We need a wheel drive for our large robotic mower: a brushless gearmotor that carries the wheel on its own shaft. We sell through dealers, and they'll change a worn drive as one unit: four mounting screws, two plugs, never opened in the field. Plan on 1,500 a year. It's a premium machine that mows up to ten hours a day, so a long life matters more than a low price. It also has to be quiet, because it works in gardens in the evening.

It runs on 24 V from our three-phase driver and may draw 58 W in steady work; the driver limits the current to 4 A. We need 12 N·m at about 28 rpm all day and 20 N·m for short pulls. The wheel is 240 mm across. It puts 300 N on the middle of its hub, double for an instant when driving straight over a kerb, and 110 N sideways at the tread in a turn. We want wheel travel counted in steps of 1 mm or finer. Summer air reaches 40 °C. The wheel end lives in wet grass and mud, the rest inside the closed chassis.

The drive bolts against the inside of a flat aluminium wall with four M5 screws on a 42 mm circle. The wall's shaft hole is 30 mm. Inside there's 190 mm of depth and 60 mm of diameter, with free space at one side for leads. The hub takes a hexagon 23 mm across flats and 71 mm long, ending 95 mm from the wall's inner face, with an M8 screw in the end. Our board takes a three-way power plug at 6.35 mm pitch and a six-way signal plug at 2 mm: 5 V, ground, three position lines, one thermistor. Keep it under 2.2 kg.

The designer's answer:

**Getting 35 W out of 58**

12 N·m at 28 rpm is 35 W, and I may take 58 W from the battery. A small brushless motor at 2.4 A gives about 0.14 N·m at 3,220 rpm, or 47 W, so the gears must pass about 75%. Warm, it gives 0.13 N·m. That rules out a worm, which passes roughly half at the ratio I need: 12 / (0.13 × 0.75) = 123. An offset spur train could be efficient enough, but its last wheel, at most about 20 mm in pitch radius here, would take 20 N·m / 20 mm = 1,000 N on one mesh. Planetary stages share the load among three planets and stay in line with the shaft.

Two stages of 11.2:1 would do the ratio. In the same ring diameter that means a 12-tooth sun of module 0.275, with about 400 N on each tooth of the last stage. Three stages of 5:1 allow module 0.7: sun 12, planets 18, ring 48, 125:1 in all. At 20 N·m the last sun then takes 350 N per planet on a 14 mm face, at more than twice the tooth size. I lose about 9% a stage, and 0.91³ = 75%, which is just what I can afford.

The mesh loads at peak are 17, 77 and 350 N from motor to wheel. The first planets turn fastest and carry least, so they are moulded acetal, for quiet. With a form factor of about 4, their teeth see 17 / (6 × 0.7) × 4 = 16 MPa. The same planets in the second stage would see 73 MPa, more than acetal stands, so the planets and suns of the other two stages are case-hardened 16MnCr5. The last planets sit on 5 mm hardened pins that stand out from one carrier: 700 N at 7.5 mm over 12.3 mm³ is about 430 MPa, which suits a dowel of 60 HRC, yielding above 1,500 MPa, but not a soft pin. The two inner carriers have no bearings and are centred by their planets.

**The ring is the housing**

A separate ring inside an aluminium tube would be lighter. But four tie screws run the length of the gearhead on the 42 mm circle, and only 1.4 mm of radius lies between the tooth roots and their holes. That leaves no room for two walls. So one 42CrMo4 tube, 52 mm outside, is gear and housing together. It is clamped between an aluminium flange and an aluminium adapter. Friction holds the torque: 4 × 3 kN × 0.12 × 21 mm = 30 N·m against 20. A dowel at each joint only clocks the pieces.

**A wheel hung far outside its bearings**

The wheel's load acts 59.5 mm in front of the mounting face, and both bearings lie behind it. I put a drawn-cup needle bearing at 14 mm and a 6804 ball bearing at 40.3 mm. With 300 N the needles carry 300 × 99.8 / 26.3 = 1.14 kN and the balls 0.84 kN. A kerb doubles both. In a turn, 110 N at the 120 mm tyre radius adds 0.50 kN to each. Two 6804 bearings would be simpler, but the front one would see 2.28 kN over a kerb against a static rating of 2.3 kN. The needles are rated at 10.6 kN.

The ball bearing also locates the shaft both ways. Its seat is in the flange's spigot, whose wall is only 1.75 mm, so the spigot fits the steel ring with 0.01 mm of clearance and the steel backs it.

The shaft can't be one piece. It needs a 26 mm neck in front and a 31 mm carrier behind, and neither passes an 18 mm needle bearing. So the carrier and a 15 mm nose are one case-hardened piece that goes in from behind, and a stainless 303 hexagon is pressed on from the front. The press fit takes the bending. A 5 × 5 × 16 key takes the torque: 2.7 kN on 11 × 1.7 mm is 143 MPa, and the 303 yields at 190 or more. A spring pin and a set screw guard against a pull. The nose is weakest where the keyway and the pin's hole coincide. If it took the whole 32 N·m of a kerb there, with no help from the neck, it would see about 150 MPa in plain bending, less than a third of the core's yield. But bending reverses with every revolution, and with the mower turning the undercut at the journal sees (300 × 67 + 110 × 120) N·mm = 33 N·m, or 108 MPa before its notch counts. Fatigue there and at the pin's hole, and the fit's grip at its loosest, 0.006 mm, must be worked out.

**Keeping mud out**

The seal has a dust lip and runs at 20 mm. That track can't be part of the shaft, since it wouldn't pass the needles, and a seal on the bare nose would have its lips dragged over the keyway. So the track is a separate hardened stainless sleeve, bonded on once the shaft is in place. It is also the hexagon's stop. Rubber plugs close the tie screws' counterbores, and an O-ring on each spigot keeps grease out of the joints.

**Motor, heat and leads**

The motor has a 42 mm square frame with the usual 22 mm pilot and M3 screws on a 31 mm square. It has six slots, four poles, a 36 mm stack and a 0.4 mm air gap. With 45 turns on each tooth I estimate 0.062 N·m per ampere. At 85 °C, where the driver starts to cut back, the magnet has lost about 65 × 0.1 = 6.5%, which leaves 0.058. Rated output is then (2.4 − 0.16) × 0.058 × 125 × 0.75 = 12.2 N·m, and at 4 A it is 20.9 N·m. With 42 turns it would be 11.4 and 19.5, too little for both.

A cold motor gives 22.3 N·m at 4 A, 12% more than the 20 I sized the gears with. The last pins then see about 480 MPa, the acetal teeth 18 and the key 160, and the clamped joints still hold with their 30 N·m.

The 0.56 mm wire carries 9.7 A/mm² at the rated current, which is a lot for a closed motor. In all, 58 − 35 = 23 W become heat, 24 W once the winding is hot, and the chassis wall has to take much of it. I expect the case about 30 K above the air when bolted up. A thermistor faces the coil heads, so the driver can cut back from 85 °C.

Three Hall latches face the overhanging end of the rotor magnet. They give 12 steps a rotor turn and 1,500 a wheel turn, so the wheel needs no encoder of its own. In the model the board is still bare, without latches or thermistor. The power wires run in one sleeve and then through a ferrite, and the six signal wires run beside them. All leave through one side grommet.

**Making 1,500 a year**

Flange, shafts, ring and adapter are turned from bar or tube, because casting tools would pay back slowly. The flange's spigot and both bearing seats come from one chucking, which keeps them in line. Tools go mostly to what repeats: 108,000 laminations and 4,500 thrust rings are stamped, 4,500 acetal planets and 3,000 winding insulators moulded. The grommet needs a mould for its shape, and the motor housing is cut from an extruded profile. Bearings, seals, pins, magnet, screws and plugs are bought.

**Assembly and service**

The motor is closed first and the adapter screwed to its face. The needle bearing and seal go into the flange, the output shaft with its ball bearing enters from behind, then sleeve, key and hexagon go on from the front. The press bears on the carrier, not on the bearings. The cross hole is reamed through both shafts and pinned. Planets, ring and the inner stages follow, then the motor, and four M4 × 90 screws close everything. A dealer sees only the wheel's M8 screw, the M5 screws and the two plugs.

**Against the brief**

- 12 N·m continuous and 20 N·m peak: 12.2 and 20.9 by calculation with the magnet at 85 °C; to be tested on a warm drive, as the gears' 75% is an estimate too.
- Speed and power: the 58 W are kept, but the speed is missed by 6 to 8%. The turns that give the torque also slow the motor, to 25.8 rpm at the wheel cold and about 26.3 warm, by calculation. Is that near enough to 28?
- Wheel loads: the bearings hold by calculation; the shaft's fatigue is open. The balls see 1.68 kN over a kerb and 1.34 kN in a turn, against 2.3 kN. Both at once would give 2.18 kN, with almost nothing in hand. The load also tilts the last carrier, so its planets' teeth are cut 0.07 mm thin; whether they stay free over a kerb is to be tested.
- Room: met without the brake, 170 of 190 mm deep and 54 of 60 mm over the rear shield's corners. The neck is 26 mm in the 30 mm hole.
- Hub, wall and plug interfaces: met without the brake: hexagon 23 × 71 mm, ending at 95 mm, with M8; four M5 on 42 mm; three ways at 6.35 mm and six at 2 mm.
- Mass: met without the brake, under 1.9 kg of 2.2, which leaves it 0.3 kg.
- Travel steps: met once the board has its latches, 754 mm / 1,500 = 0.5 mm against 1 mm. Gear play adds an estimated 2 mm on reversing, to be measured.
- 40 °C air, ten-hour days, noise and mud: to be tested. The case at 40 + 30 = 70 °C leaves the winding 15 K before the driver cuts back, so its rise must be worked out first. With a dynamic rating of 4.0 kN and the mower always turning, the balls last (4.0 / 1.34)³ = 27 million turns, or 16,000 h.
- Change by a dealer: four screws, two plugs and a fresh bead of sealant once the wheel is off. But the shaft must draw back 95 mm to leave the wall, and the 190 mm of depth leaves only 20 mm behind the motor. That is missed: 170 + 95 = 265 mm, and up to 285 if a brake fills those 20. Can the chassis be opened behind the motor?
- Cost: not costed, nor compared with a bought motor of the same frame.

Two dangers remain. There is no parking brake: shorting the phases slows the wheel, but on a slope it may still creep. The rotor needs a brake that holds at least 20 / 125 = 0.16 N·m without power, and whether one fits the 20 mm behind the motor is still open. The rotor shaft ends inside the rear shield, so both must change for it. All nine ways of the two plugs are taken, and any of the 58 W that it used would come off the 12 N·m: can the board give it two more ways and a supply of its own? And the motor is closed but not sealed, so it depends on a dry chassis, yet nothing seals the flange to the wall: that joint needs a bead of sealant.

The model that follows has neither the brake nor the board's latches and thermistor, and that holds up its release. So do the shaft's fatigue, its fit's grip, the winding's heat and the buyer's answers on the speed, the brake's supply and the chassis.

design.py (build123d, millimetres) builds the pieces and their assembly, and ends with product, the parts list, where each made piece names the folder of its shop programs. Its other words: bodies: what moves as one, the first standing still; joins: how the copies of a body hold; joints: a tree, each at 0 in the pose drawn; couples: gears, screws, belts and cables; cables: drawn only; order: each copy with the way it comes from, and how far; show: about six seconds of the product at work; stands: false if it is held, hung or bolted down; mounted: what a wall, door or bench holds; planet: wheels on a carrier; part_of: the larger machine; carries: the load of its use; yearly: how many are made in a year; spec: the ratings, loads, sizes and flows of such a product; drives: what moves each axis; tools: tool points with their payload; tolerances: datums, sizes and fits that matter, by piece. Part 1 of 2:

FILE: design.py
"""Brushless wheel gearmotor of a robotic mower: 24 V, three planetary stages, 125:1, hexagon wheel shaft.

Every piece has its axis along its own z, which points from the wheel to the motor.
Sizes that end in _AT are stations: millimetres behind the mounting face.
"""
import math

from build123d import *


# ---------------------------------------------------------------- common sizes
BODY_D = 52
AXIS_HEIGHT = BODY_D / 2
EDGE = 0.3  # broken edges
LEAD = 0.5  # lead-in of bores and shaft ends
SHALLOW_LEAD, SHALLOW_LEAD_L = 0.35, 1  # lead-in of 20 degrees, for rubber and for the long press fit
SLIP = 0.04  # clearance of spigots, taken off the shaft
GLUE_GAP = 0.04
PRESS = 0.03  # interference of the suns' splines and the needle cup
DOWEL_PRESS, RING_PRESS = 0.02, 0.005  # of dowels and planet pins, and of ball bearings on their shafts (k5)
NOSE_PRESS, PINION_PRESS = 0.02, 0.012  # of the hexagon shaft and the pinion, in the middle of their bands
PITCH = {2: 0.4, 3: 0.5, 4: 0.7, 5: 0.8, 8: 1.25}  # ISO metric coarse
TAP_DRILL = {2: 1.6, 3: 2.5, 4: 3.3, 5: 4.2, 8: 6.8}
DRILL_POINT = 140  # carbide drills
REAMING, REAMER_ROOM = 0.2, 0.6  # a reamed hole is drilled this much smaller and deeper

# ---------------------------------------------------------------- hexagon shaft
HEX_TIP_AT = -95
HEX_END_AT = 0.5  # the neck dips into the flange, in front of the seal
HEX_AF = 23  # wheel seat, h9
HEX_L = 71
HEX_ROOT_R = 1
NECK_D = 26
TIP_D = 21
TIP_L = 3
WHEEL_THREAD = 8  # wheel screw, ISO metric M8
WHEEL_THREAD_L = 20
WHEEL_DRILL_L = 25
WHEEL_SINK_D = 10.5
SOCKET_L, SEAT_L = 30, 22  # pressed on until the neck meets the seal sleeve
CHIP_ROOM_D = 20.5  # run-out of the keyway
SOCKET_AT, SEAT_AT = HEX_END_AT - SOCKET_L, HEX_END_AT - SEAT_L
KEY_B, KEY_H, KEY_L, KEY_CHAMFER = 5, 5, 16, 0.3  # DIN 6885 A
KEY_SHAFT_DEPTH, KEY_HUB_DEPTH = 3, 2.3
KEY_AT = -9
SET_SCREW, SET_SCREW_L = 4, 5  # opposite the key
CROSS_PIN_D, CROSS_PIN_L, CROSS_PIN_AT = 2, 26, -6.5
CROSS_PIN_TURN = 70  # from the key
CROSS_PIN_SINK_D = 2.8
CROSS_PIN_PILOT_D = 1.85  # the hole is reamed through both shafts once they are pressed together
OUTPUT_ANGLE = 72  # where the key stands

# ---------------------------------------------------------------- flange and output bearings
FLANGE_L = 34
FLANGE_CHAMFER = 0.6
BOLT_CIRCLE = 42
MOUNT_THREAD, MOUNT_THREAD_L, MOUNT_DRILL_L, MOUNT_SINK_D = 5, 10, 14, 5.6  # chassis face: 4 x M5
MOUNT_ANGLE = 45
TIE, TIE_L, TIE_SEAT_AT = 4, 90, 9  # 6 deep in the adapter, which is tapped through
TIE_BORE_D = 7.5
TIE_PLUG_D, TIE_PLUG_L = 7.8, 4.5  # a rubber plug on each head keeps water out of the tie holes
TIE_HOLE_D = 4.3
SPIGOT_D = 35.5  # centres flange and adapter in the ring gear
FLANGE_SLIP = 0.01  # h6 in the ring gear's H7, so that the steel backs the ball bearing's thin seat
FLANGE_SPIGOT_D = SPIGOT_D - FLANGE_SLIP
O_RING_D, O_RING_CORD = 34, 1  # one on each spigot, inside the tie holes, squeezed by a quarter
O_GROOVE_W, O_GROOVE_OFF = 1.5, 0.9  # its groove, and how far that lies from the joint face
DOWEL_D, DOWEL_L, DOWEL_HOLE_L, DOWEL_ANGLE = 3, 8, 5, 22.5
DOWEL_SEAT_D = DOWEL_D - DOWEL_PRESS
DOWEL_SLIP = 0.03  # in the ring gear, which the spigots centre and the dowels only clock
SHAFT_D = 15
NOSE_AT, NOSE_D = -23, SHAFT_D + NOSE_PRESS
OPENING_D = 28  # takes the seal
SEAL_AT, SEAL_W = 1, 6  # with a dust lip
TRACK_D, TRACK_L, TRACK_BORE = 20, 7, NOSE_D + GLUE_GAP  # both lips run on a stainless sleeve
TRACK_LEAD, TRACK_LEAD_L = 0.6, 1.4  # opens the lips as the sleeve goes in
WEB_BORE, WEB_T = 21, 1  # stops the seal on one side and the needle cup on the other
# The bearings stand 26 apart. The wheel's 300 N put 1.14 kN on the needles (C0 10.6 kN) and 0.84 kN on the balls (C0 2.3 kN),
# which also take the thrust; the balls see 1.34 kN with the side force at the tyre, and 1.68 kN in a bump of 2 g.
NEEDLE_BEARING_BORE = 18  # bearing HK1812
NEEDLE_BEARING_OD = 24  # outside diameter, once pressed in; its seat in aluminium is 24 R6, drawn at the middle of that band
NEEDLE_BEARING_L = 12  # width
NEEDLE_BEARING_NEEDLE = 2  # needle diameter
NEEDLE_BEARING_N = 24  # needles
NEEDLE_BEARING_WALL = 1.0  # cup wall
NEEDLE_AT = SEAL_AT + SEAL_W + WEB_T
JOURNAL_AT, JOURNAL_D, NEEDLE_SEAT_D = HEX_END_AT + TRACK_L, NEEDLE_BEARING_BORE, NEEDLE_BEARING_OD - PRESS
GREASE_ROOM_AT, GREASE_ROOM_D = 21, 29  # between the bearings; it clears the circlip
BALL_BORE, BALL_OD, BALL_W, BALL_AT = 20, 32, 7, 36.8  # bearing 6804, in the flange's spigot
BALL_SEAT_D, SHOULDER_AT = BALL_BORE + RING_PRESS, BALL_AT + BALL_W
SHAFT_CLIP_T, SHAFT_GROOVE_D, SHAFT_GROOVE_W, SHAFT_GROOVE_LAND = 1.2, 19, 1.3, 2  # DIN 471
BALL_SEAT_AT = BALL_AT - SHAFT_GROOVE_W - SHAFT_GROOVE_LAND
SHOULDER_D, SHOULDER_L = 23, 0.5  # meets the inner ring only
UNDERCUT_W, UNDERCUT_DEPTH = 1, 0.2  # at both ground shoulders
SPACER_ID, SPACER_OD, SPACER_L = 29, 35.4, 2  # between the outer ring and the ends of the ring gear's teeth
SPACER_PILOT_D = 28  # the carrier's step, which keeps the spacer in place until the ring gear goes on
BALL_PLAY = 0.1  # so that the joint faces always close
SPIGOT_END_AT = SHOULDER_AT - EDGE

# ---------------------------------------------------------------- gearing
MODULE = 0.7
PRESSURE_ANGLE = 20
SUN_TEETH, PLANET_TEETH, RING_TEETH = 12, 18, 48
SHIFT = 0.3  # plus on the suns, minus on planets and ring
CUT_BACKLASH, MOULDED_BACKLASH = 0.03, 0.08  # off each tooth
LAST_BACKLASH = 0.07  # off the last planets' teeth, as the wheel's load tilts their carrier in the bearings
ROOT_R = 0.25
STAGE_RATIO = 1 + RING_TEETH / SUN_TEETH
PLANETS = 3
PIN_CIRCLE = MODULE * (SUN_TEETH + PLANET_TEETH)
PIN_D = 5
PIN_HOLE_D = PIN_D - DOWEL_PRESS
SHORT_PIN_L, LONG_PIN_L, PIN_LEAD_L = 10, 20, 0.8  # the short ones end flush with their carrier's back, on the press's anvil
PIN_SEAT_L, PIN_FLOOR_L = 7, 0.5  # the long ones stop on the floor of their holes, where their lead lies below the ground part
PIN_VENT_D, PIN_VENT_CIRCLE = 1.2, 24.4  # lets air and oil out through each floor, outside the bearing's shoulder
# By stage; stage 1 is at the motor. At the peak torque a mesh carries 17, 77 and 350 N: acetal in the first stage, case-hardened steel after it.
FACE = {1: 6, 2: 6, 3: 14}
STEEL_PLANET_BORE, ACETAL_PLANET_BORE = 5.03, 5.2
GATE_R, GATE_POCKET_D, GATE_POCKET_L, GATE_POCKET_DRAFT = 4.2, 1.8, 0.6, 10  # sinks the acetal planet's gate below its running face
CARRIER_D = 31
CARRIER_T = {1: 4, 2: 4, 3: 8}
END_PLAY = 0.2  # on each side of a planet
THRUST_ID, THRUST_OD, THRUST_T = 12, 32.4, 0.5  # centred by the ring gear's tips, clear of the suns
SUN_GAP = 0.3  # between a sun and the carrier in front of it
SPLINE_D = 9  # the sun's teeth, turned down, are its spline in the carrier
SPLINE_PILOT_D, SPLINE_ROOT_D, SPLINE_CORNER_R = 7, 7.15, 0.35  # clears the sun's root fillets
RING_BORE = 32.6  # tips shortened to clear the planets' roots
STAGE_L = {stage: CARRIER_T[stage] + FACE[stage] + 2 * END_PLAY + THRUST_T for stage in FACE}
CARRIER_AT = {3: SHOULDER_AT + SHOULDER_L}
CARRIER_AT[2] = CARRIER_AT[3] + STAGE_L[3]
CARRIER_AT[1] = CARRIER_AT[2] + STAGE_L[2]
PLANET_AT = {stage: CARRIER_AT[stage] + CARRIER_T[stage] + END_PLAY for stage in FACE}
THRUST_AT = {stage: PLANET_AT[stage] + FACE[stage] + END_PLAY for stage in FACE}
SUN_AT = {stage: CARRIER_AT[stage] + CARRIER_T[stage] + SUN_GAP for stage in FACE}
SUN_FACE = {stage: CARRIER_AT[stage - 1] - SUN_AT[stage] for stage in (2, 3)}
ADAPTER_AT = CARRIER_AT[1] + STAGE_L[1]
ADAPTER_NOSE_D, ADAPTER_NOSE_L, ADAPTER_SPIGOT_L = 31, 0.5, 3.5  # the nose keeps the first thrust ring among the teeth
RING_END_AT = ADAPTER_AT + ADAPTER_NOSE_L + ADAPTER_SPIGOT_L
RING_L = RING_END_AT - FLANGE_L
RING_FRONT_RECESS, RING_REAR_RECESS = SHOULDER_AT + SPACER_L + BALL_PLAY - FLANGE_L, ADAPTER_SPIGOT_L + END_PLAY
PINION_L, PINION_BORE, PINION_FLAT, PINION_SINK_D = 8, 4, 1.5, 4.4  # the flat's distance from the axis

# ---------------------------------------------------------------- motor
MOTOR_AT, MOTOR_L = 100, 70
FRAME = 42  # NEMA 17: pilot 22, 4 x M3 on a square of 31
PILOT_D, PILOT_L = 22, 2
SCREW_SQUARE = 31
MOTOR_SCREW, MOTOR_HOLE_D, MOTOR_BORE_D, MOTOR_BORE_L = 3, 3.4, 6, 4
ADAPTER_SCREW_L, MOTOR_SCREW_L = 8, 60
ADAPTER_L = MOTOR_AT - ADAPTER_AT
ADAPTER_BORE, ADAPTER_WEB, ADAPTER_SCREW_AT = 12, 2, 97
FRONT_CORNER_D, REAR_CORNER_D = BODY_D, 54
FRONT_SHIELD_L, HOUSING_L = 11, 44
HOUSING_AT = MOTOR_AT + FRONT_SHIELD_L
REAR_SHIELD_AT = HOUSING_AT + HOUSING_L
REAR_SHIELD_L = MOTOR_AT + MOTOR_L - REAR_SHIELD_AT
HOUSING_CORNER, HOUSING_EDGE_R = 6.5, 1  # the cut corners of the profile
HOUSING_RAW_BORE, HOUSING_NECK_D, HOUSING_NECK_L = 36, 37, 3
SPIGOT_L = 2  # centres each shield in the housing
SHIELD_ROOM_D = 35.3  # clears the insulators and the board
MOTOR_BEARING_D, MOTOR_BEARING_OD, MOTOR_BEARING_W = 5, 16, 5  # bearing 625
ROTOR_SEAT_D, FRONT_SEAT_D = MOTOR_BEARING_D + RING_PRESS, MOTOR_BEARING_OD + GLUE_GAP / 2  # the front bearing is pressed on and bonded in
REAR_SEAT_D = MOTOR_BEARING_D - 0.01  # g6: the rear bearing slides on by hand, and the wave washer holds it on its shoulder
BEARING_LIP_D = 13.5
FRONT_BEARING_AT, REAR_BEARING_AT = 99.5, 161.5
WAVE_OD, WAVE_ID, WAVE_T, WAVE_H = 15.6, 12.8, 0.2, 0.9  # 1.5 high when free, 20 N as fitted
REAR_RELIEF_D, REAR_RELIEF_L = 12, 0.6  # behind the inner ring
# stator and rotor
SLOTS = 6
STATOR_D, STATOR_BORE, AIR_GAP = 38, 18, 0.4
LAMINATION_T, LAMINATIONS = 0.5, 72
STACK_L = LAMINATIONS * LAMINATION_T
STACK_AT = HOUSING_AT + HOUSING_NECK_L
STATOR_KEY_D, STATOR_KEY_L, STATOR_KEY_ANGLE = 2, 20, 60  # a pin, half in the stack and half in the housing, times the teeth to the Hall sensors
STATOR_KEY_GROOVE_W = 2.15
TOOTH_W, SHOE_R, YOKE_R, SLOT_FLOOR_R, SLOT_MOUTH, SLOT_CORNER_R = 4, 9.8, 15.2, 16.9, 2, 0.3
LINER_T = 0.25
TURNS, WIRE_D, NEEDLE_LANE = 45, 0.56, 1.5  # the wire fills 64% of what the liner and the winding needle's lane leave of a slot
COIL_SEAT_H, COIL_HEAD, COIL_CORNER_R = 1, 4.2, 3
INSULATOR_D, INSULATOR_WALL, INSULATOR_H, DRAFT = 35, 0.95, 5.5, 0.5
PEG_D, PEG_L, PEG_R, PEG_HOLE_D = 1.2, 2.5, 16.8, 1.3  # two pegs locate each insulator on the stack
TERMINAL_W, TERMINAL_L, TERMINAL_SEAT_L, TERMINAL_R, TERMINAL_BAR_W = 0.8, 6, 3.5, 16.1, 8.6  # three for the leads, one for the star point
TERMINAL_HOLE_D = 1.05  # the square pins cut their corners into it
ROTOR_SHAFT_D = 8
CORE_D, CORE_COLLAR_D, CORE_COLLAR_L = 12, 14, 1.5  # the shaft's middle is the magnet's back iron, and its collar the magnet's stop
MAGNET_D = STATOR_BORE - 2 * AIR_GAP
MAGNET_L = 43  # its end overhangs the core and is read by the Hall sensors
# Hall board and lead exit
BOARD_AT, BOARD_T, BOARD_D, BOARD_BORE, BOARD_FLAT = 159, 1.2, 34.4, 9, 16
BOARD_SCREW, BOARD_SCREW_L, BOARD_HOLE_D, BOARD_SCREW_CIRCLE = 2, 5, 2.2, 28.6
BOARD_THREAD_L, BOARD_DRILL_L = 5, 7
BOARD_LEDGE_D, BOARD_RELIEF = 25, 1
HALL_R = 8.8  # over the magnet's outer edge, where its axial field is 50 mT or more
SIGNAL_HOLE_D = 0.8
SIGNAL_WIRES, SIGNAL_D, SIGNAL_PITCH, SIGNAL_PAD_X, SIGNAL_AT = 6, 1.3, 2.2, -12.5, 164.8
PHASE_D, PHASE_PITCH, PHASE_AT = 1.7, 3, 157
PHASE_SLIT_W = 1  # the grommet slips over the soldered phase leads as the shield closes
POCKET_X, POCKET_W, POCKET_R, POCKET_END_AT = (-19, -10), 22.6, 3.2, 167
NOTCH_W = 14
GROMMET_LIP_W, GROMMET_LIP_T, GROMMET_EDGE_R = 16.2, 1.2, 0.5  # a lip on each side of the wall
GROMMET_WALL = FRAME / 2 + POCKET_X[0]
GROMMET_SQUEEZE, WIRE_GRIP = 0.2, 0.25  # oversize on each side, and undersize of the holes, which relieve the wires

# ---------------------------------------------------------------- leads
SLEEVE_D = 7
FERRITE_D, FERRITE_BORE, FERRITE_L = 13, 5, 23
POWER_PITCH, POWER_PLUG_L, POWER_SILO_D = 6.35, 18, 6
SIGNAL_PLUG_PITCH, SIGNAL_PLUG_W, SIGNAL_PLUG_T, SIGNAL_PLUG_L = 2, 13, 4.5, 12
POWER_PLUG_PLACE = Plane((-55.5, -4, 42.5), x_dir=(0.85, 0.5, -0.12), z_dir=(-0.48, 0.87, 0.1))
FERRITE_PLACE = Plane((-77.5, 28, 44.5), x_dir=(0.73, -0.66, 0), z_dir=(0.66, 0.73, 0.15))
SIGNAL_PLUG_PLACE = Plane((-63.5, 14.5, 12.5), x_dir=(0.6, -0.3, -0.8), z_dir=(0.68, 0.56, 0.3))
SLEEVE_WAY = [((-59, 55, 51), (0.5, 1, -0.2)), ((-48, 76, 43), (0.35, 1, -0.3)), ((-40, 104, 34), (0.05, 1, -0.25)), ((-38, 142, 26), (0.2, 1, -0.05))]
SIGNAL_WAY = [((-42, 140, 18), (0, -1, -0.2)), ((-36, 90, 10), (0, -1, 0)), ((-43, 42, 15), (-0.2, -1, 0.15))]

BASE = (Align.CENTER, Align.CENTER, Align.MIN)
CROSS_PIN_PLACE = Pos(0, 0, CROSS_PIN_AT) * Rot(0, 0, CROSS_PIN_TURN) * Rot(0, 90, 0)
SET_SCREW_PLACE = Pos(0, 0, KEY_AT) * Rot(0, -90, 0)
KEY_FLOOR = SHAFT_D / 2 - KEY_SHAFT_DEPTH


# ================================================================ features that many pieces share
def polar(radius, angle):
    return radius * math.cos(math.radians(angle)), radius * math.sin(math.radians(angle))


def boss(d, start, end):
    with Locations((0, 0, start)):
        Cylinder(d / 2, end - start, align=BASE)


def bore(d, start, end):
    with Locations((0, 0, start)):
        Cylinder(d / 2, end - start, align=BASE, mode=Mode.SUBTRACT)


def funnel(mouth_d, d, mouth, end):
    """A bore's lead-in, from its mouth to where it reaches the diameter d."""
    with Locations(Pos(0, 0, mouth) * Rot(0 if end > mouth else 180, 0, 0)):
        Cone(mouth_d / 2, d / 2, abs(end - mouth), align=BASE, mode=Mode.SUBTRACT)


def rims(part, *places):
    """The circular edges about the axis at each (diameter, z)."""
    circles = part.edges().filter_by(GeomType.CIRCLE)
    return [e for e in circles for d, z in places if abs(2 * e.radius - d) < 1e-3 and (e.arc_center - Vector(0, 0, z)).length < 1e-3]


def point_length(d):
    return d / 2 / math.tan(math.radians(DRILL_POINT / 2))


def blind_hole(d, depth, sink_d, core_d=None, core_depth=None):
    """The room of a countersunk blind hole along +z; a tapped or reamed one goes on at its drill's size."""
    core_d, core_depth = core_d or d, core_depth or depth
    core = [(core_d / 2, depth), (core_d / 2, core_depth)] if core_d < d else []
    with BuildPart(mode=Mode.PRIVATE) as room:
        with BuildSketch(Plane.XZ):
            Polygon((0, 0), (sink_d / 2, 0), (d / 2, (sink_d - d) / 2), (d / 2, depth), *core, (0, core_depth + point_length(core_d)), align=None)
        revolve(axis=Axis.Z)
    return room.part


def dowel_hole(z, way, d):
    """The clocking dowel's hole, from the face at z into the piece (way +1 or -1)."""
    with Locations(Pos(*polar(BOLT_CIRCLE / 2, DOWEL_ANGLE), z) * Rot(0 if way > 0 else 180, 0, 0)):
        add(blind_hole(d, DOWEL_HOLE_L, DOWEL_D + 2 * EDGE, DOWEL_D - REAMING, DOWEL_HOLE_L + REAMER_ROOM), mode=Mode.SUBTRACT)


def o_ring_groove(face, way):
    """In the spigot that stands on the joint face at z = face and points along way."""
    with BuildSketch(Plane.XZ, mode=Mode.PRIVATE) as section:
        with Locations((O_RING_D / 2, face + way * (O_GROOVE_OFF + O_GROOVE_W / 2))):
            Rectangle(O_RING_CORD, O_GROOVE_W, align=(Align.MIN, Align.CENTER))
    revolve(section.sketch, axis=Axis.Z, mode=Mode.SUBTRACT)


def cross_pin_sink(d, side):
    """The countersink of the spring pin's hole, on a shaft of diameter d."""
    with Locations(CROSS_PIN_PLACE * Rot(0 if side > 0 else 180, 0, 0) * Pos(0, 0, d / 2)):
        CounterSinkHole(CROSS_PIN_D / 2, CROSS_PIN_SINK_D / 2, CROSS_PIN_D, 90)


def tip_d(teeth, shift):
    return MODULE * (teeth + 2 + 2 * shift)


def root_d(teeth, shift):
    return MODULE * (teeth - 2.5 + 2 * shift)


def half_tooth(teeth, shift, backlash, radius):
    """Half the angle that an involute tooth takes at a radius, in degrees; below the base circle the flank is radial."""
    alpha, pitch_r = math.radians(PRESSURE_ANGLE), MODULE * teeth / 2
    thickness = MODULE * (math.pi / 2 + 2 * shift * math.tan(alpha)) - backlash
    roll = math.acos(min(pitch_r * math.cos(alpha) / radius, 1))
    return math.degrees(thickness / (2 * pitch_r) + math.tan(alpha) - alpha - math.tan(roll) + roll)


def gear_outline(teeth, shift, backlash, tip=None, root=None, root_r=ROOT_R, first=0):
    """An involute spur gear with a tooth at the angle first."""
    outer, inner = (tip or tip_d(teeth, shift)) / 2, (root or root_d(teeth, shift)) / 2
    foot = max(inner, MODULE * teeth / 2 * math.cos(math.radians(PRESSURE_ANGLE)))
    flank = [(r, half_tooth(teeth, shift, backlash, r)) for r in (foot, (foot + outer) / 2, outer)]
    step, gap = 360 / teeth, flank[0][1]
    with BuildSketch(mode=Mode.PRIVATE) as outline:
        with BuildLine():
            for middle in (first + k * step for k in range(teeth)):
                for side in (-1, 1):
                    ThreePointArc(*[polar(r, middle + side * half) for r, half in flank])
                    if inner < foot:
                        Line(polar(inner, middle + side * gap), polar(foot, middle + side * gap))
                ThreePointArc(*[polar(outer, middle + side * flank[-1][1]) for side in (-1, 0, 1)])
                ThreePointArc(*[polar(inner, middle + a) for a in (gap, step / 2, step - gap)])
        make_face()
        if root_r:
            fillet([v for v in outline.vertices() if math.hypot(v.X, v.Y) < inner + 0.01], root_r)
    return outline.sketch


def ring_teeth_outline():
    """The room inside the ring's teeth; a tooth of the ring stands beside each tie hole."""
    root = MODULE * (RING_TEETH + 2.5 - 2 * SHIFT)
    return gear_outline(RING_TEETH, -SHIFT, -CUT_BACKLASH, tip=root, root=RING_BORE, root_r=0, first=180 / RING_TEETH)


def spline_outline():
    """The hole for a sun's spline, which is pressed in on its flanks and its outside diameter."""
    return gear_outline(SUN_TEETH, SHIFT, CUT_BACKLASH + PRESS, tip=SPLINE_D - PRESS, root=SPLINE_ROOT_D, root_r=SPLINE_CORNER_R)


def pinion_bore_outline():
    with BuildSketch(mode=Mode.PRIVATE) as outline:
        Circle(PINION_BORE / 2)
        split(bisect_by=Plane.YZ.offset(PINION_FLAT), keep=Keep.BOTTOM)
    return outline.sketch


def frame_outline(corner_d):
    """The motor's square, with its corners turned to a circle."""
    with BuildSketch(mode=Mode.PRIVATE) as outline:
        Rectangle(FRAME, FRAME)
        Circle(corner_d / 2, mode=Mode.INTERSECT)
    return outline.sketch


def housing_outline():
    with BuildSketch(mode=Mode.PRIVATE) as outline:
        Rectangle(FRAME, FRAME)
        chamfer(outline.vertices(), HOUSING_CORNER)
        fillet(outline.vertices(), HOUSING_EDGE_R)
    return outline.sketch


def housing_room_outline(bore_d):
    """The housing's bore, with the groove for the stator's key."""
    with BuildSketch(mode=Mode.PRIVATE) as outline:
        Circle(bore_d / 2)
        SlotCenterPoint(polar(STATOR_D / 4, STATOR_KEY_ANGLE), polar(STATOR_D / 2, STATOR_KEY_ANGLE), STATOR_KEY_GROOVE_W)
    return outline.sketch


def stator_rim_outline():
    with BuildSketch(mode=Mode.PRIVATE) as outline:
        Circle((STATOR_D - GLUE_GAP) / 2)
        with Locations(polar(STATOR_D / 2, STATOR_KEY_ANGLE)):
            Circle((STATOR_KEY_D + GLUE_GAP) / 2, mode=Mode.SUBTRACT)
    return outline.sketch


def slot_outlines(inset):
    """The six winding slots, drawn in by inset all round."""
    with BuildSketch(mode=Mode.PRIVATE) as slots:
        RegularPolygon(YOKE_R - inset, SLOTS, major_radius=False, rotation=180 / SLOTS)
        Circle(SLOT_FLOOR_R - inset, mode=Mode.INTERSECT)
        RegularPolygon(SHOE_R + inset, SLOTS, major_radius=False, rotation=180 / SLOTS, mode=Mode.SUBTRACT)
        with PolarLocations(YOKE_R, SLOTS):
            Rectangle(YOKE_R, TOOTH_W + 2 * inset, mode=Mode.SUBTRACT)
    return slots.sketch


def punched_slots():
    with BuildSketch(mode=Mode.PRIVATE) as slots:
        add(slot_outlines(0))
        fillet(slots.vertices(), SLOT_CORNER_R)
    return slots.sketch


def slot_mouths():
    with BuildSketch(mode=Mode.PRIVATE) as mouths:
        with PolarLocations(SHOE_R + LINER_T, SLOTS, 180 / SLOTS):
            Rectangle(YOKE_R - SHOE_R, SLOT_MOUTH)
    return mouths.sketch


def stator_room_outline():
    """What is punched out of a lamination: bore, slots and their mouths."""
    with BuildSketch(mode=Mode.PRIVATE) as room:
        add(punched_slots())
        add(slot_mouths())
        Circle(STATOR_BORE / 2)
    return room.sketch


# ================================================================ output end
def make_hexagon_shaft():
    """Origin on the mounting face's plane; the key is toward +x."""
    flats_end = HEX_TIP_AT + HEX_L
    with BuildPart() as shaft:
        with BuildSketch(Plane.XZ):
            Polygon((0, HEX_TIP_AT), (TIP_D / 2, HEX_TIP_AT), (NECK_D / 2, HEX_TIP_AT + TIP_L), (NECK_D / 2, HEX_END_AT), (0, HEX_END_AT), align=None)
        revolve(axis=Axis.Z)
        bore(SHAFT_D, SEAT_AT, HEX_END_AT)
        bore(CHIP_ROOM_D, SOCKET_AT, SEAT_AT)
        chamfer(rims(shaft, (NECK_D, HEX_END_AT), (SHAFT_D, HEX_END_AT)), LEAD)
        with Locations((0, 0, HEX_TIP_AT)):
            add(blind_hole(WHEEL_THREAD, WHEEL_THREAD_L, WHEEL_SINK_D, TAP_DRILL[WHEEL_THREAD], WHEEL_DRILL_L), mode=Mode.SUBTRACT)
        for k in range(6):  # the flats, each ending in the cutter's corner radius
            with BuildSketch(Plane.XZ.rotated((0, 0, 60 * k))) as cut:
                with Locations((HEX_AF / 2, flats_end)):
                    Rectangle(TIP_L, HEX_L + TIP_L, align=(Align.MIN, Align.MAX))
                fillet(cut.vertices().group_by(Axis.X)[0].sort_by(Axis.Y)[-1], HEX_ROOT_R)
            extrude(amount=NECK_D / 2, both=True, mode=Mode.SUBTRACT)
        with Locations((0, 0, SEAT_AT)):  # keyway
            Box(SHAFT_D / 2 + KEY_HUB_DEPTH, KEY_B, SEAT_L, align=(Align.MIN, Align.CENTER, Align.MIN), mode=Mode.SUBTRACT)
        with Locations(SET_SCREW_PLACE):
            Cylinder(SET_SCREW / 2, NECK_D, align=BASE, mode=Mode.SUBTRACT)
        with Locations(CROSS_PIN_PLACE):
            Cylinder(CROSS_PIN_D / 2, 2 * NECK_D, mode=Mode.SUBTRACT)
        for side in (1, -1):
            cross_pin_sink(NECK_D, side)
    return shaft.part


def make_output_shaft():
    """Shaft and last carrier in one. Origin on the mounting face's plane; the key is toward +x."""
    disc, disc_end = CARRIER_AT[3] + SPACER_L, CARRIER_AT[3] + CARRIER_T[3]
    with BuildPart() as shaft:
        with Locations((0, 0, NOSE_AT)):
            Cone(NOSE_D / 2 - SHALLOW_LEAD, NOSE_D / 2, SHALLOW_LEAD_L, align=BASE)
        boss(NOSE_D, NOSE_AT + SHALLOW_LEAD_L, JOURNAL_AT)
        boss(JOURNAL_D, JOURNAL_AT, BALL_SEAT_AT)
        boss(BALL_SEAT_D, BALL_SEAT_AT, BALL_AT - SHAFT_GROOVE_W)
        boss(SHAFT_GROOVE_D, BALL_AT - SHAFT_GROOVE_W, BALL_AT)
        boss(BALL_SEAT_D, BALL_AT, SHOULDER_AT)
        boss(SHOULDER_D, SHOULDER_AT, CARRIER_AT[3])
        boss(SPACER_PILOT_D, CARRIER_AT[3], disc)
        boss(CARRIER_D, disc, disc_end)
        chamfer(rims(shaft, (BALL_SEAT_D, BALL_SEAT_AT)), LEAD)
        chamfer(rims(shaft, (JOURNAL_D, JOURNAL_AT), (SPACER_PILOT_D, CARRIER_AT[3]), (CARRIER_D, disc), (CARRIER_D, disc_end)), EDGE)
        with BuildSketch(Plane.XZ):
            with Locations(*[(d / 2 - UNDERCUT_DEPTH, at) for d, at in ((NOSE_D, JOURNAL_AT), (BALL_SEAT_D, SHOULDER_AT))]):
                SlotOverall(2 * UNDERCUT_W, UNDERCUT_W, align=(Align.MIN, Align.MAX))
        revolve(axis=Axis.Z, mode=Mode.SUBTRACT)
        with Locations((0, 0, disc_end)), PolarLocations(PIN_CIRCLE / 2, PLANETS):
            CounterSinkHole(PIN_HOLE_D / 2, PIN_D / 2 + EDGE, PIN_SEAT_L - PIN_FLOOR_L, 90)
            Hole((PIN_D - REAMING) / 2, PIN_SEAT_L)
        with Locations((0, 0, disc_end)), PolarLocations(PIN_VENT_CIRCLE / 2, PLANETS):
            Hole(PIN_VENT_D / 2)
        with BuildSketch(Plane.YZ.offset(KEY_FLOOR)):
            with Locations((0, KEY_AT)):
                SlotOverall(KEY_L, KEY_B, rotation=90)
        extrude(amount=KEY_H, mode=Mode.SUBTRACT)
        with Locations(CROSS_PIN_PLACE):
            Cylinder(CROSS_PIN_D / 2, 2 * SHAFT_D, mode=Mode.SUBTRACT)
        cross_pin_sink(NOSE_D, 1)
    return shaft.part


def make_seal_sleeve():
    """The seal's track, and the hexagon shaft's stop against the journal."""
    with BuildPart() as sleeve:
        boss(TRACK_D, 0, TRACK_L - TRACK_LEAD_L)
        with Locations((0, 0, TRACK_L - TRACK_LEAD_L)):
            Cone(TRACK_D / 2, TRACK_D / 2 - TRACK_LEAD, TRACK_LEAD_L, align=BASE)
        bore(TRACK_BORE, 0, TRACK_L)
        chamfer(rims(sleeve, (TRACK_D, 0), (TRACK_BORE, 0), (TRACK_BORE, TRACK_L)), EDGE)
    return sleeve.part


def make_flange():
    with BuildPart() as flange:
        boss(BODY_D, 0, FLANGE_L)
        boss(FLANGE_SPIGOT_D, FLANGE_L, SPIGOT_END_AT)
        o_ring_groove(FLANGE_L, 1)
        bore(WEB_BORE, 0, NEEDLE_AT)
        bore(OPENING_D, 0, SEAL_AT + SEAL_W)
        funnel(OPENING_D + 2 * SHALLOW_LEAD, OPENING_D, 0, SHALLOW_LEAD_L)
        bore(NEEDLE_SEAT_D, NEEDLE_AT, GREASE_ROOM_AT)
        bore(GREASE_ROOM_D, GREASE_ROOM_AT, BALL_AT)
        funnel(NEEDLE_SEAT_D + 2 * SHALLOW_LEAD, NEEDLE_SEAT_D, GREASE_ROOM_AT, GREASE_ROOM_AT - SHALLOW_LEAD_L)
        bore(BALL_OD, BALL_AT, SPIGOT_END_AT)
        chamfer(rims(flange, (BODY_D, 0)), FLANGE_CHAMFER)
        chamfer(rims(flange, (BODY_D, FLANGE_L), (BALL_OD, SPIGOT_END_AT)), EDGE)
        chamfer(rims(flange, (FLANGE_SPIGOT_D, SPIGOT_END_AT)), LEAD)
        with Locations(Rot(180, 0, 0)), PolarLocations(BOLT_CIRCLE / 2, 4):
            CounterSinkHole(TIE_BORE_D / 2, TIE_BORE_D / 2 + EDGE, TIE_SEAT_AT, 90)
            Hole(TIE_HOLE_D / 2)
        with PolarLocations(BOLT_CIRCLE / 2, 4, MOUNT_ANGLE):
            add(blind_hole(MOUNT_THREAD, MOUNT_THREAD_L, MOUNT_SINK_D, TAP_DRILL[MOUNT_THREAD], MOUNT_DRILL_L), mode=Mode.SUBTRACT)
        dowel_hole(FLANGE_L, -1, DOWEL_SEAT_D)
    return flange.part


def make_bearing_spacer():
    with BuildPart() as spacer:
        boss(SPACER_OD, 0, SPACER_L)
        bore(SPACER_ID, 0, SPACER_L)
        chamfer(rims(spacer, (SPACER_OD, 0), (SPACER_OD, SPACER_L)), LEAD)
    return spacer.part


# ================================================================ gearhead
def make_ring_gear():
    with BuildPart() as ring:
        boss(BODY_D, 0, RING_L)
        bore(SPIGOT_D, 0, RING_FRONT_RECESS)
        bore(SPIGOT_D, RING_L - RING_REAR_RECESS, RING_L)
        chamfer(rims(ring, (BODY_D, 0), (BODY_D, RING_L)), EDGE)
        funnel(SPIGOT_D + 2 * SHALLOW_LEAD, SPIGOT_D, 0, SHALLOW_LEAD_L)
        funnel(SPIGOT_D + 2 * SHALLOW_LEAD, SPIGOT_D, RING_L, RING_L - SHALLOW_LEAD_L)
        funnel(RING_BORE + 2 * EDGE, RING_BORE - 2 * EDGE, RING_L - RING_REAR_RECESS, RING_L - RING_REAR_RECESS - 2 * EDGE)
        extrude(ring_teeth_outline(), amount=RING_L, dir=(0, 0, 1), mode=Mode.SUBTRACT)
        with PolarLocations(BOLT_CIRCLE / 2, 4):
            Hole(TIE_HOLE_D / 2)
        dowel_hole(0, 1, DOWEL_D + DOWEL_SLIP)
        dowel_hole(RING_L, -1, DOWEL_D + DOWEL_SLIP)
    return ring.part


def planet(width, bore_d, backlash):
    with BuildPart() as gear:
        extrude(gear_outline(PLANET_TEETH, -SHIFT, backlash), amount=width, dir=(0, 0, 1))
        bore(bore_d, 0, width)
        chamfer(rims(gear, (bore_d, 0), (bore_d, width)), EDGE)
    return gear.part


def make_steel_planet():
    return planet(FACE[3], STEEL_PLANET_BORE, LAST_BACKLASH)


def make_middle_planet():
    return planet(FACE[2], STEEL_PLANET_BORE, CUT_BACKLASH)


def gate_pocket():
    """The room of the gate's pocket, at the foot of the tooth on +x."""
    with BuildPart(mode=Mode.PRIVATE) as room:
        with BuildSketch(Plane.XY.offset(FACE[1])):
            with Locations((GATE_R, 0)):
                Circle(GATE_POCKET_D / 2)
        extrude(amount=-GATE_POCKET_L, taper=GATE_POCKET_DRAFT)
    return room.part


def make_acetal_planet():
    blank = planet(FACE[1], ACETAL_PLANET_BORE, MOULDED_BACKLASH)
    with BuildPart() as gear:
        add(blank)
        add(gate_pocket(), mode=Mode.SUBTRACT)
    return gear.part


def sun(face):
    end = face + CARRIER_T[1]
    with BuildPart() as gear:
        boss(tip_d(SUN_TEETH, SHIFT), 0, face)
        boss(SPLINE_D, face, end)
        chamfer(rims(gear, (tip_d(SUN_TEETH, SHIFT), 0), (SPLINE_D, end)), EDGE)
        extrude(gear_outline(SUN_TEETH, SHIFT, CUT_BACKLASH), amount=end, dir=(0, 0, 1), mode=Mode.INTERSECT)
    return gear.part


def make_last_sun():
    return sun(SUN_FACE[3])


def make_middle_sun():
    return sun(SUN_FACE[2])


def make_pinion():
    with BuildPart() as gear:
        boss(tip_d(SUN_TEETH, SHIFT), 0, PINION_L)
        chamfer(rims(gear, (tip_d(SUN_TEETH, SHIFT), 0)), EDGE)
        extrude(gear_outline(SUN_TEETH, SHIFT, CUT_BACKLASH), amount=PINION_L, dir=(0, 0, 1), mode=Mode.INTERSECT)
        extrude(pinion_bore_outline(), amount=PINION_L, dir=(0, 0, 1), mode=Mode.SUBTRACT)
        funnel(PINION_SINK_D, PINION_SINK_D - 2, PINION_L, PINION_L - 1)
    return gear.part


def make_carrier():
    with BuildPart() as carrier:
        boss(CARRIER_D, 0, CARRIER_T[1])
        chamfer(carrier.edges().filter_by(GeomType.CIRCLE), EDGE)
        with Locations((0, 0, CARRIER_T[1])), PolarLocations(PIN_CIRCLE / 2, PLANETS):
            CounterSinkHole(PIN_HOLE_D / 2, PIN_D / 2 + EDGE, CARRIER_T[1], 90)
        extrude(spline_outline(), amount=CARRIER_T[1], dir=(0, 0, 1), mode=Mode.SUBTRACT)
    return carrier.part


def make_thrust_ring():
    with BuildPart() as ring:
        with BuildSketch():
            Circle(THRUST_OD / 2)
            Circle(THRUST_ID / 2, mode=Mode.SUBTRACT)
        extrude(amount=THRUST_T)
    return ring.part


def make_adapter():
    face = RING_END_AT - ADAPTER_AT
    with BuildPart() as adapter:
        boss(ADAPTER_NOSE_D, 0, ADAPTER_NOSE_L)
        boss(SPIGOT_D - SLIP, ADAPTER_NOSE_L, face)
        boss(BODY_D, face, ADAPTER_L)
        o_ring_groove(face, -1)
        bore(ADAPTER_BORE, 0, ADAPTER_L)
        bore(PILOT_D, ADAPTER_WEB, ADAPTER_L)
        chamfer(rims(adapter, (SPIGOT_D - SLIP, ADAPTER_NOSE_L), (BODY_D, ADAPTER_L)), LEAD)
        chamfer(rims(adapter, (BODY_D, face), (PILOT_D, ADAPTER_L)), EDGE)
        with Locations(Pos(0, 0, face) * Rot(180, 0, 0)):
            with PolarLocations(BOLT_CIRCLE / 2, 4):
                CounterSinkHole(TIE / 2, TIE / 2 + EDGE, ADAPTER_L, 90)
            with GridLocations(SCREW_SQUARE, SCREW_SQUARE, 2, 2):
                CounterBoreHole(MOTOR_HOLE_D / 2, MOTOR_BORE_D / 2, ADAPTER_SCREW_AT - RING_END_AT, ADAPTER_L)
        dowel_hole(face, 1, DOWEL_SEAT_D)
    return adapter.part


# ================================================================ motor
def make_front_shield():
    """Origin on the motor's face."""
    seat, end = FRONT_BEARING_AT - MOTOR_AT, FRONT_SHIELD_L + SPIGOT_L
    with BuildPart() as shield:
        extrude(frame_outline(FRONT_CORNER_D), amount=FRONT_SHIELD_L)
        boss(PILOT_D - SLIP, -PILOT_L, 0)
        boss(HOUSING_NECK_D - SLIP, FRONT_SHIELD_L, end)
        bore(BEARING_LIP_D, -PILOT_L, end)
        bore(FRONT_SEAT_D, seat, end)
        bore(SHIELD_ROOM_D, seat + MOTOR_BEARING_W, end)
        chamfer(rims(shield, (PILOT_D - SLIP, -PILOT_L), (HOUSING_NECK_D - SLIP, end), (FRONT_SEAT_D, seat + MOTOR_BEARING_W)), EDGE)
        with GridLocations(SCREW_SQUARE, SCREW_SQUARE, 2, 2):
            Hole(MOTOR_SCREW / 2)
    return shield.part


def make_motor_housing():
    with BuildPart() as housing:
        extrude(housing_outline(), amount=HOUSING_L)
        bore(HOUSING_NECK_D, 0, HOUSING_L)
        bore(STATOR_D, HOUSING_NECK_L, HOUSING_L)
        chamfer(rims(housing, (HOUSING_NECK_D, 0), (STATOR_D, HOUSING_L)), EDGE)
        extrude(housing_room_outline(HOUSING_RAW_BORE), amount=HOUSING_L, mode=Mode.SUBTRACT)
        with GridLocations(SCREW_SQUARE, SCREW_SQUARE, 2, 2):
            Hole(MOTOR_HOLE_D / 2)
    return housing.part


def make_rear_shield():
    """Origin on the face that meets the housing; the leads leave toward -x."""
    ledge = BOARD_AT + BOARD_T - REAR_SHIELD_AT
    seat_end = REAR_BEARING_AT + MOTOR_BEARING_W + WAVE_H - REAR_SHIELD_AT
    pocket_end = POCKET_END_AT - REAR_SHIELD_AT
    with BuildPart() as shield:
        boss(REAR_CORNER_D, 0, REAR_SHIELD_L)
        chamfer(rims(shield, (REAR_CORNER_D, REAR_SHIELD_L)), LEAD)
        extrude(frame_outline(REAR_CORNER_D + 1), amount=REAR_SHIELD_L, mode=Mode.INTERSECT)
        boss(STATOR_D - SLIP, -SPIGOT_L, 0)
        bore(SHIELD_ROOM_D, -SPIGOT_L, ledge)
        bore(BOARD_LEDGE_D, ledge, ledge + BOARD_RELIEF)
        bore(MOTOR_BEARING_OD, ledge, seat_end)
        bore(REAR_RELIEF_D, seat_end, seat_end + REAR_RELIEF_L)
        chamfer(rims(shield, (STATOR_D - SLIP, -SPIGOT_L), (MOTOR_BEARING_OD, ledge + BOARD_RELIEF)), EDGE)
        with BuildSketch(Plane.XY.offset(pocket_end)):  # room for the wires, and the grommet's notch
            with Locations((sum(POCKET_X) / 2, 0)):
                RectangleRounded(POCKET_X[1] - POCKET_X[0], POCKET_W, POCKET_R)
            with Locations((-FRAME / 2, 0)):
                Rectangle(2 * POCKET_R, NOTCH_W)
        extrude(amount=-REAR_SHIELD_L, mode=Mode.SUBTRACT)
        with Locations((0, 0, REAR_SHIELD_L)), GridLocations(SCREW_SQUARE, SCREW_SQUARE, 2, 2):
            CounterBoreHole(MOTOR_HOLE_D / 2, MOTOR_BORE_D / 2, MOTOR_BORE_L, REAR_SHIELD_L)
        with Locations((0, 0, ledge)), PolarLocations(BOARD_SCREW_CIRCLE / 2, 2, 90):
            add(blind_hole(BOARD_SCREW, BOARD_THREAD_L, BOARD_HOLE_D, TAP_DRILL[BOARD_SCREW], BOARD_DRILL_L), mode=Mode.SUBTRACT)
    return shield.part


def make_lamination():
    with BuildPart() as lamination:
        extrude(stator_rim_outline(), amount=LAMINATION_T)
        extrude(stator_room_outline(), amount=LAMINATION_T, mode=Mode.SUBTRACT)
        with PolarLocations(PEG_R, 2):
            Hole(PEG_HOLE_D / 2)
    return lamination.part


def make_insulator():
    """Lies on an end of the stack at z = 0: pegs below; coil seats, walls and a terminal bar on each side above."""
    inner, outer = SHOE_R + LINER_T, YOKE_R - LINER_T
    with BuildPart() as insulator:
        with BuildSketch():
            RegularPolygon(outer + INSULATOR_WALL, SLOTS, major_radius=False, rotation=180 / SLOTS)
            Rectangle(INSULATOR_D + 1, TERMINAL_BAR_W)
            Circle(INSULATOR_D / 2, mode=Mode.INTERSECT)
        extrude(amount=INSULATOR_H, taper=DRAFT)
        with BuildSketch():
            RegularPolygon(inner - INSULATOR_WALL, SLOTS, major_radius=False, rotation=180 / SLOTS)
            add(slot_outlines(LINER_T))
            add(slot_mouths())
        extrude(amount=INSULATOR_H, taper=-DRAFT, mode=Mode.SUBTRACT)
        with BuildSketch(Plane.XY.offset(COIL_SEAT_H)):
            with PolarLocations((inner + outer) / 2, SLOTS):
                Rectangle(outer - inner + 0.1, TOOTH_W + 2 * INSULATOR_WALL)
        extrude(amount=INSULATOR_H, taper=-DRAFT, mode=Mode.SUBTRACT)
        with Locations((0, 0, INSULATOR_H)), GridLocations(2 * TERMINAL_R, PHASE_PITCH, 2, 3):
            Hole(TERMINAL_HOLE_D / 2, TERMINAL_SEAT_L)
        with Locations((0, 0, -PEG_L)), PolarLocations(PEG_R, 2):
            Cone(PEG_D / 2 - 0.1, PEG_D / 2, PEG_L, align=BASE)
    return insulator.part


def make_slot_liner():
    """Insulating paper, folded into the slot beside the tooth on +x."""
    with BuildPart() as liner:
        with BuildSketch():
            add(punched_slots().faces().sort_by_distance((*polar(YOKE_R, 180 / SLOTS), 0))[0])
            add(slot_outlines(LINER_T), mode=Mode.SUBTRACT)
            add(slot_mouths(), mode=Mode.SUBTRACT)
        extrude(amount=STACK_L, dir=(0, 0, 1))
    return liner.part


def make_coil():
    """Wound round the tooth on +x; origin at the middle of the stack."""
    window, pitch = STACK_L + 2 * COIL_SEAT_H, math.pi / SLOTS
    with BuildPart() as coil:
        for x in (SHOE_R + LINER_T, YOKE_R - LINER_T):
            with BuildSketch(Plane.YZ.offset(x)):
                RectangleRounded(2 * x * math.tan(pitch) - NEEDLE_LANE / math.cos(pitch), window + 2 * COIL_HEAD, COIL_CORNER_R)
        loft()
        Cylinder(SLOT_FLOOR_R - LINER_T, 2 * window, mode=Mode.INTERSECT)
        Box(2 * YOKE_R, TOOTH_W + 2 * LINER_T, window, mode=Mode.SUBTRACT)
    return coil.part


def make_rotor_shaft():
    """Origin on the mounting face's plane."""
    front, rear = SUN_AT[1], REAR_BEARING_AT + MOTOR_BEARING_W
    seat, shoulder = front + PINION_L, FRONT_BEARING_AT + MOTOR_BEARING_W
    with BuildPart() as shaft:
        boss(PINION_BORE + PINION_PRESS, front, seat)
        boss(ROTOR_SEAT_D, seat, shoulder)
        boss(ROTOR_SHAFT_D, shoulder, REAR_BEARING_AT)
        boss(CORE_COLLAR_D, STACK_AT - CORE_COLLAR_L, STACK_AT)
        boss(CORE_D - GLUE_GAP, STACK_AT, STACK_AT + STACK_L)
        boss(REAR_SEAT_D, REAR_BEARING_AT, rear)
        chamfer(rims(shaft, (PINION_BORE + PINION_PRESS, front), (CORE_D - GLUE_GAP, STACK_AT + STACK_L), (REAR_SEAT_D, rear)), EDGE)
        chamfer(rims(shaft, (ROTOR_SEAT_D, seat), (ROTOR_SHAFT_D, shoulder), (ROTOR_SHAFT_D, REAR_BEARING_AT)), EDGE / 2)
        with Locations((PINION_FLAT, 0, front)):
            Box(PINION_BORE, PINION_BORE, PINION_L, align=(Align.MIN, Align.CENTER, Align.MIN), mode=Mode.SUBTRACT)
    return shaft.part


def make_rotor_magnet():
    with BuildPart() as magnet:
        boss(MAGNET_D, 0, MAGNET_L)
        bore(CORE_D, 0, MAGNET_L)
        chamfer(magnet.edges().filter_by(GeomType.CIRCLE), EDGE)
    return magnet.part


def row(count, pitch):
    return [(k - (count - 1) / 2) * pitch for k in range(count)]


def make_hall_board():
    """The bare board; its parts stand on +z, toward the magnet."""
    with BuildPart() as board:
        with BuildSketch():
            Circle(BOARD_D / 2)
            split(bisect_by=Plane.YZ.offset(-BOARD_FLAT))
            Circle(BOARD_BORE / 2, mode=Mode.SUBTRACT)
            with PolarLocations(BOARD_SCREW_CIRCLE / 2, 2, 90):
                Circle(BOARD_HOLE_D / 2, mode=Mode.SUBTRACT)
            with Locations(*[(SIGNAL_PAD_X, y) for y in row(SIGNAL_WIRES, SIGNAL_PITCH)]):
                Circle(SIGNAL_HOLE_D / 2, mode=Mode.SUBTRACT)
        extrude(amount=BOARD_T)
    return board.part

def make_grommet():
    """Origin at the middle of the notch on the wall's inner face; z points out of the motor, y along the axis."""
    height = POCKET_END_AT - REAR_SHIELD_AT + 2 * GROMMET_SQUEEZE
    middle = (POCKET_END_AT + REAR_SHIELD_AT) / 2
    with BuildPart() as grommet:
        Box(NOTCH_W + 2 * GROMMET_SQUEEZE, height, GROMMET_WALL, align=BASE)
        with Locations((0, 0, -GROMMET_LIP_T), (0, 0, GROMMET_WALL)):
            Box(GROMMET_LIP_W, height, GROMMET_LIP_T, align=BASE)
        fillet(grommet.faces().sort_by(Axis.Z)[-1].edges(), GROMMET_EDGE_R)
        with Locations(*[(x, PHASE_AT - middle) for x in row(3, PHASE_PITCH)]):
            Hole((PHASE_D - WIRE_GRIP) / 2)
            Box(PHASE_SLIT_W, height, height, align=(Align.CENTER, Align.MAX, Align.CENTER), mode=Mode.SUBTRACT)
        with Locations(*[(x, SIGNAL_AT - middle) for x in row(SIGNAL_WIRES, SIGNAL_PITCH)]):
            Hole((SIGNAL_D - WIRE_GRIP) / 2)
    return grommet.part


# ================================================================ bought parts, to their catalogue sizes
def bearing_rings(inside, outside, width):
    """Inner ring, and outer ring with balls and seals."""
    split_d = inside + 0.32 * (outside - inside)
    with BuildPart() as inner:
        boss(split_d, 0, width)
        bore(inside, 0, width)
        chamfer(rims(inner, (inside, 0), (inside, width)), EDGE)
    with BuildPart() as outer:
        boss(outside, 0, width)
        chamfer(outer.edges().filter_by(GeomType.CIRCLE), EDGE)
        bore(split_d + 0.1, 0, width)
        for z in (0, width - EDGE):  # the seals lie below the rings' faces
            bore(outside - 0.32 * (outside - inside), z, z + EDGE)
    return inner.part, outer.part


def make_needle_bearing_cup():
    with BuildPart() as cup:
        Cylinder(NEEDLE_BEARING_OD / 2, NEEDLE_BEARING_L)
        fillet(cup.edges().filter_by(GeomType.CIRCLE), 0.8 * NEEDLE_BEARING_WALL)  # drawn and rolled over
        Cylinder(NEEDLE_BEARING_OD / 2 - NEEDLE_BEARING_WALL, NEEDLE_BEARING_L - 2 * NEEDLE_BEARING_WALL, mode=Mode.SUBTRACT)
        Cylinder(NEEDLE_BEARING_BORE / 2 + 0.2 * NEEDLE_BEARING_NEEDLE, NEEDLE_BEARING_L, mode=Mode.SUBTRACT)  # the lips keep the cage in
    return Pos(0, 0, NEEDLE_BEARING_L / 2) * cup.part


def make_needle_bearing_needles():
    middle, room = (NEEDLE_BEARING_BORE + NEEDLE_BEARING_NEEDLE) / 2, NEEDLE_BEARING_L - 2 * NEEDLE_BEARING_WALL
    with BuildPart() as needles:
        Cylinder(middle + 0.25 * NEEDLE_BEARING_NEEDLE, room - 0.2)  # the cage
        Cylinder(middle - 0.2 * NEEDLE_BEARING_NEEDLE, room, mode=Mode.SUBTRACT)
        with PolarLocations(middle, NEEDLE_BEARING_N):
            Cylinder(NEEDLE_BEARING_NEEDLE / 2 - 0.01, room - 0.4 * NEEDLE_BEARING_NEEDLE - 0.6)
    return Pos(0, 0, NEEDLE_BEARING_L / 2) * needles.part


def make_shaft_seal():
    r, h, w = TRACK_D / 2, (OPENING_D - TRACK_D) / 2, SEAL_W
    shell = [(0.93, 0), (1, 0.1), (1, 0.9), (0.93, 1), (0.76, 1), (0.72, 0.95), (0.72, 0.28)]
    lip = [(0.3, 0.28), (0.25, 0.42), (0.3, 0.56), (0.3, 0.76), (0.36, 0.8), (0.36, 0.88), (0.3, 0.95), (0.23, 0.95), (0, 0.72), (0.205, 0.28), (0.22, 0)]
    with BuildPart() as seal:
        with BuildSketch(Plane.XZ):
            with BuildLine():
                Polyline(*[(r + a * h, b * w) for a, b in shell], *[(r + a * w, b * w) for a, b in lip], close=True)
            make_face()
            with Locations((r + 0.34 * w, 0.66 * w)):
                Circle(0.07 * w)  # garter spring
            with BuildLine():  # dust lip
                Polyline(*[(r + a * w, b * w) for a, b in [(0.25, 0.02), (0.25, 0.2), (0, 0.15), (0, 0.09)]], close=True)
            make_face()
        revolve(axis=Axis.Z)
    return seal.part


def make_shaft_circlip():
    inner, lug, back, eye, wide, gap = SHAFT_GROOVE_D / 2, 4, 2.6, 2, 4, 3.6
    across = (gap + wide) / 2
    with BuildPart() as clip:
        with BuildSketch() as flat:
            with Locations((0, 0.2 * back)):
                Circle(inner + 0.8 * back)
            with Locations((-across, -0.6 * inner), (across, -0.6 * inner)):
                Rectangle(wide, inner + lug, align=(Align.CENTER, Align.MAX))
            Circle(inner + lug, mode=Mode.INTERSECT)
            Circle(inner, mode=Mode.SUBTRACT)
            Rectangle(gap, inner + 2 * lug, align=(Align.CENTER, Align.MAX), mode=Mode.SUBTRACT)
            fillet(flat.vertices(), 0.15 * back)
            down = math.sqrt((inner + lug - eye) ** 2 - across**2)
            with Locations((-across, -down), (across, -down)):
                Circle(eye / 2, mode=Mode.SUBTRACT)
        extrude(amount=SHAFT_CLIP_T)
    return clip.part


def make_o_ring():
    with BuildPart() as ring:
        Torus((O_RING_D + O_RING_CORD) / 2, O_RING_CORD / 2)
    return ring.part


def make_tie_plug():
    with BuildPart() as plug:
        boss(TIE_PLUG_D, 0, TIE_PLUG_L)
        chamfer(rims(plug, (TIE_PLUG_D, TIE_PLUG_L)), LEAD)
    return plug.part


def make_wave_washer():
    wave = (WAVE_H - WAVE_T) / 2
    edges = [Edge.make_spline([(*polar(d / 2, a), wave + wave * math.cos(math.radians(3 * a))) for a in range(0, 360, 10)], periodic=True) for d in (WAVE_ID, WAVE_OD)]
    with BuildPart() as washer:
        extrude(Face.make_surface_from_curves(*edges), amount=WAVE_T, dir=(0, 0, 1))
    return washer.part


def make_parallel_key_key():
    with BuildPart() as key:
        with BuildSketch():
            SlotOverall(KEY_L, KEY_B)
        extrude(amount=KEY_H)
        chamfer(key.faces().sort_by(Axis.Z)[0].edges() + key.faces().sort_by(Axis.Z)[-1].edges(), KEY_CHAMFER)
    return key.part


def make_cross_pin():
    with BuildPart() as pin:
        Cylinder(CROSS_PIN_D / 2, CROSS_PIN_L)
        chamfer(pin.edges().filter_by(GeomType.CIRCLE), 0.2)
        Cylinder(CROSS_PIN_D / 2 - 0.4, CROSS_PIN_L, mode=Mode.SUBTRACT)
        with Locations((0, -CROSS_PIN_D / 2)):
            Box(0.24, CROSS_PIN_D, CROSS_PIN_L, mode=Mode.SUBTRACT)
    return pin.part


def make_terminal_pin():
    with BuildPart() as pin:
        Box(TERMINAL_W, TERMINAL_W, TERMINAL_L, align=BASE)
        chamfer(pin.edges().filter_by(Axis.Z, reverse=True), TERMINAL_W / 4)
    return pin.part


def dowel(d, length, edge=EDGE):
    with BuildPart() as pin:
        boss(d, 0, length)
        chamfer(pin.edges().filter_by(GeomType.CIRCLE), edge)
    return pin.part


def hardened_pin(length):
    """Its lead goes in first, at z = 0."""
    with BuildPart() as pin:
        Cone(PIN_D / 2 - PIN_LEAD_L * math.tan(math.radians(15)), PIN_D / 2, PIN_LEAD_L, align=BASE)
        boss(PIN_D, PIN_LEAD_L, length)
        fillet(rims(pin, (PIN_D, length)), EDGE)
    return pin.part


def hexagon_socket(af, top, depth):
    with BuildSketch(Plane.XY.offset(top), mode=Mode.PRIVATE) as socket:
        RegularPolygon(af / 2, 6, major_radius=False)
    extrude(socket.sketch, amount=-depth, mode=Mode.SUBTRACT)


def cap_screw(d, length):
    head, key = {3: (5.5, 2.5), 4: (7, 3)}[d]
    with BuildPart() as screw:
        boss(d, -length, 0)
        boss(head, 0, d)
        chamfer(rims(screw, (d, -length), (head, d)), d / 10)
        hexagon_socket(key, d, 0.55 * d)
    return screw.part


def make_set_screw():
    with BuildPart() as screw:
        boss(SET_SCREW, -SET_SCREW_L, 0)
        chamfer(rims(screw, (SET_SCREW, -SET_SCREW_L)), LEAD)
        hexagon_socket(SET_SCREW / 2, 0, 2)
    return screw.part


def make_board_screw():
    head, height = 4, 1.6
    with BuildPart() as screw:
        boss(BOARD_SCREW, -BOARD_SCREW_L, 0)
        boss(head, 0, height)
        fillet(rims(screw, (head, height)), height / 2)
        with Locations((0, 0, height)), PolarLocations(0, 2, 0, 180):
            Box(2, 0.5, 2, mode=Mode.SUBTRACT)  # cross recess
    return screw.part


def make_power_plug():
    """Three silos under a flat back, which keys it; the mouth is at z = 0."""
    with BuildPart() as plug:
        with BuildSketch() as section:
            Rectangle(2 * POWER_PITCH + POWER_SILO_D, POWER_SILO_D / 2, align=(Align.CENTER, Align.MAX))
            fillet(section.vertices().group_by(Axis.Y)[0], 1)
            with GridLocations(POWER_PITCH, 1, 3, 1):
                Circle(POWER_SILO_D / 2 - 0.1)
        extrude(amount=POWER_PLUG_L)
        with GridLocations(POWER_PITCH, 1, 3, 1):
            Hole(1.2, 6)  # socket contacts
            with Locations((0, 0, POWER_PLUG_L)):
                Hole(1.6, 5)  # crimps
    return plug.part
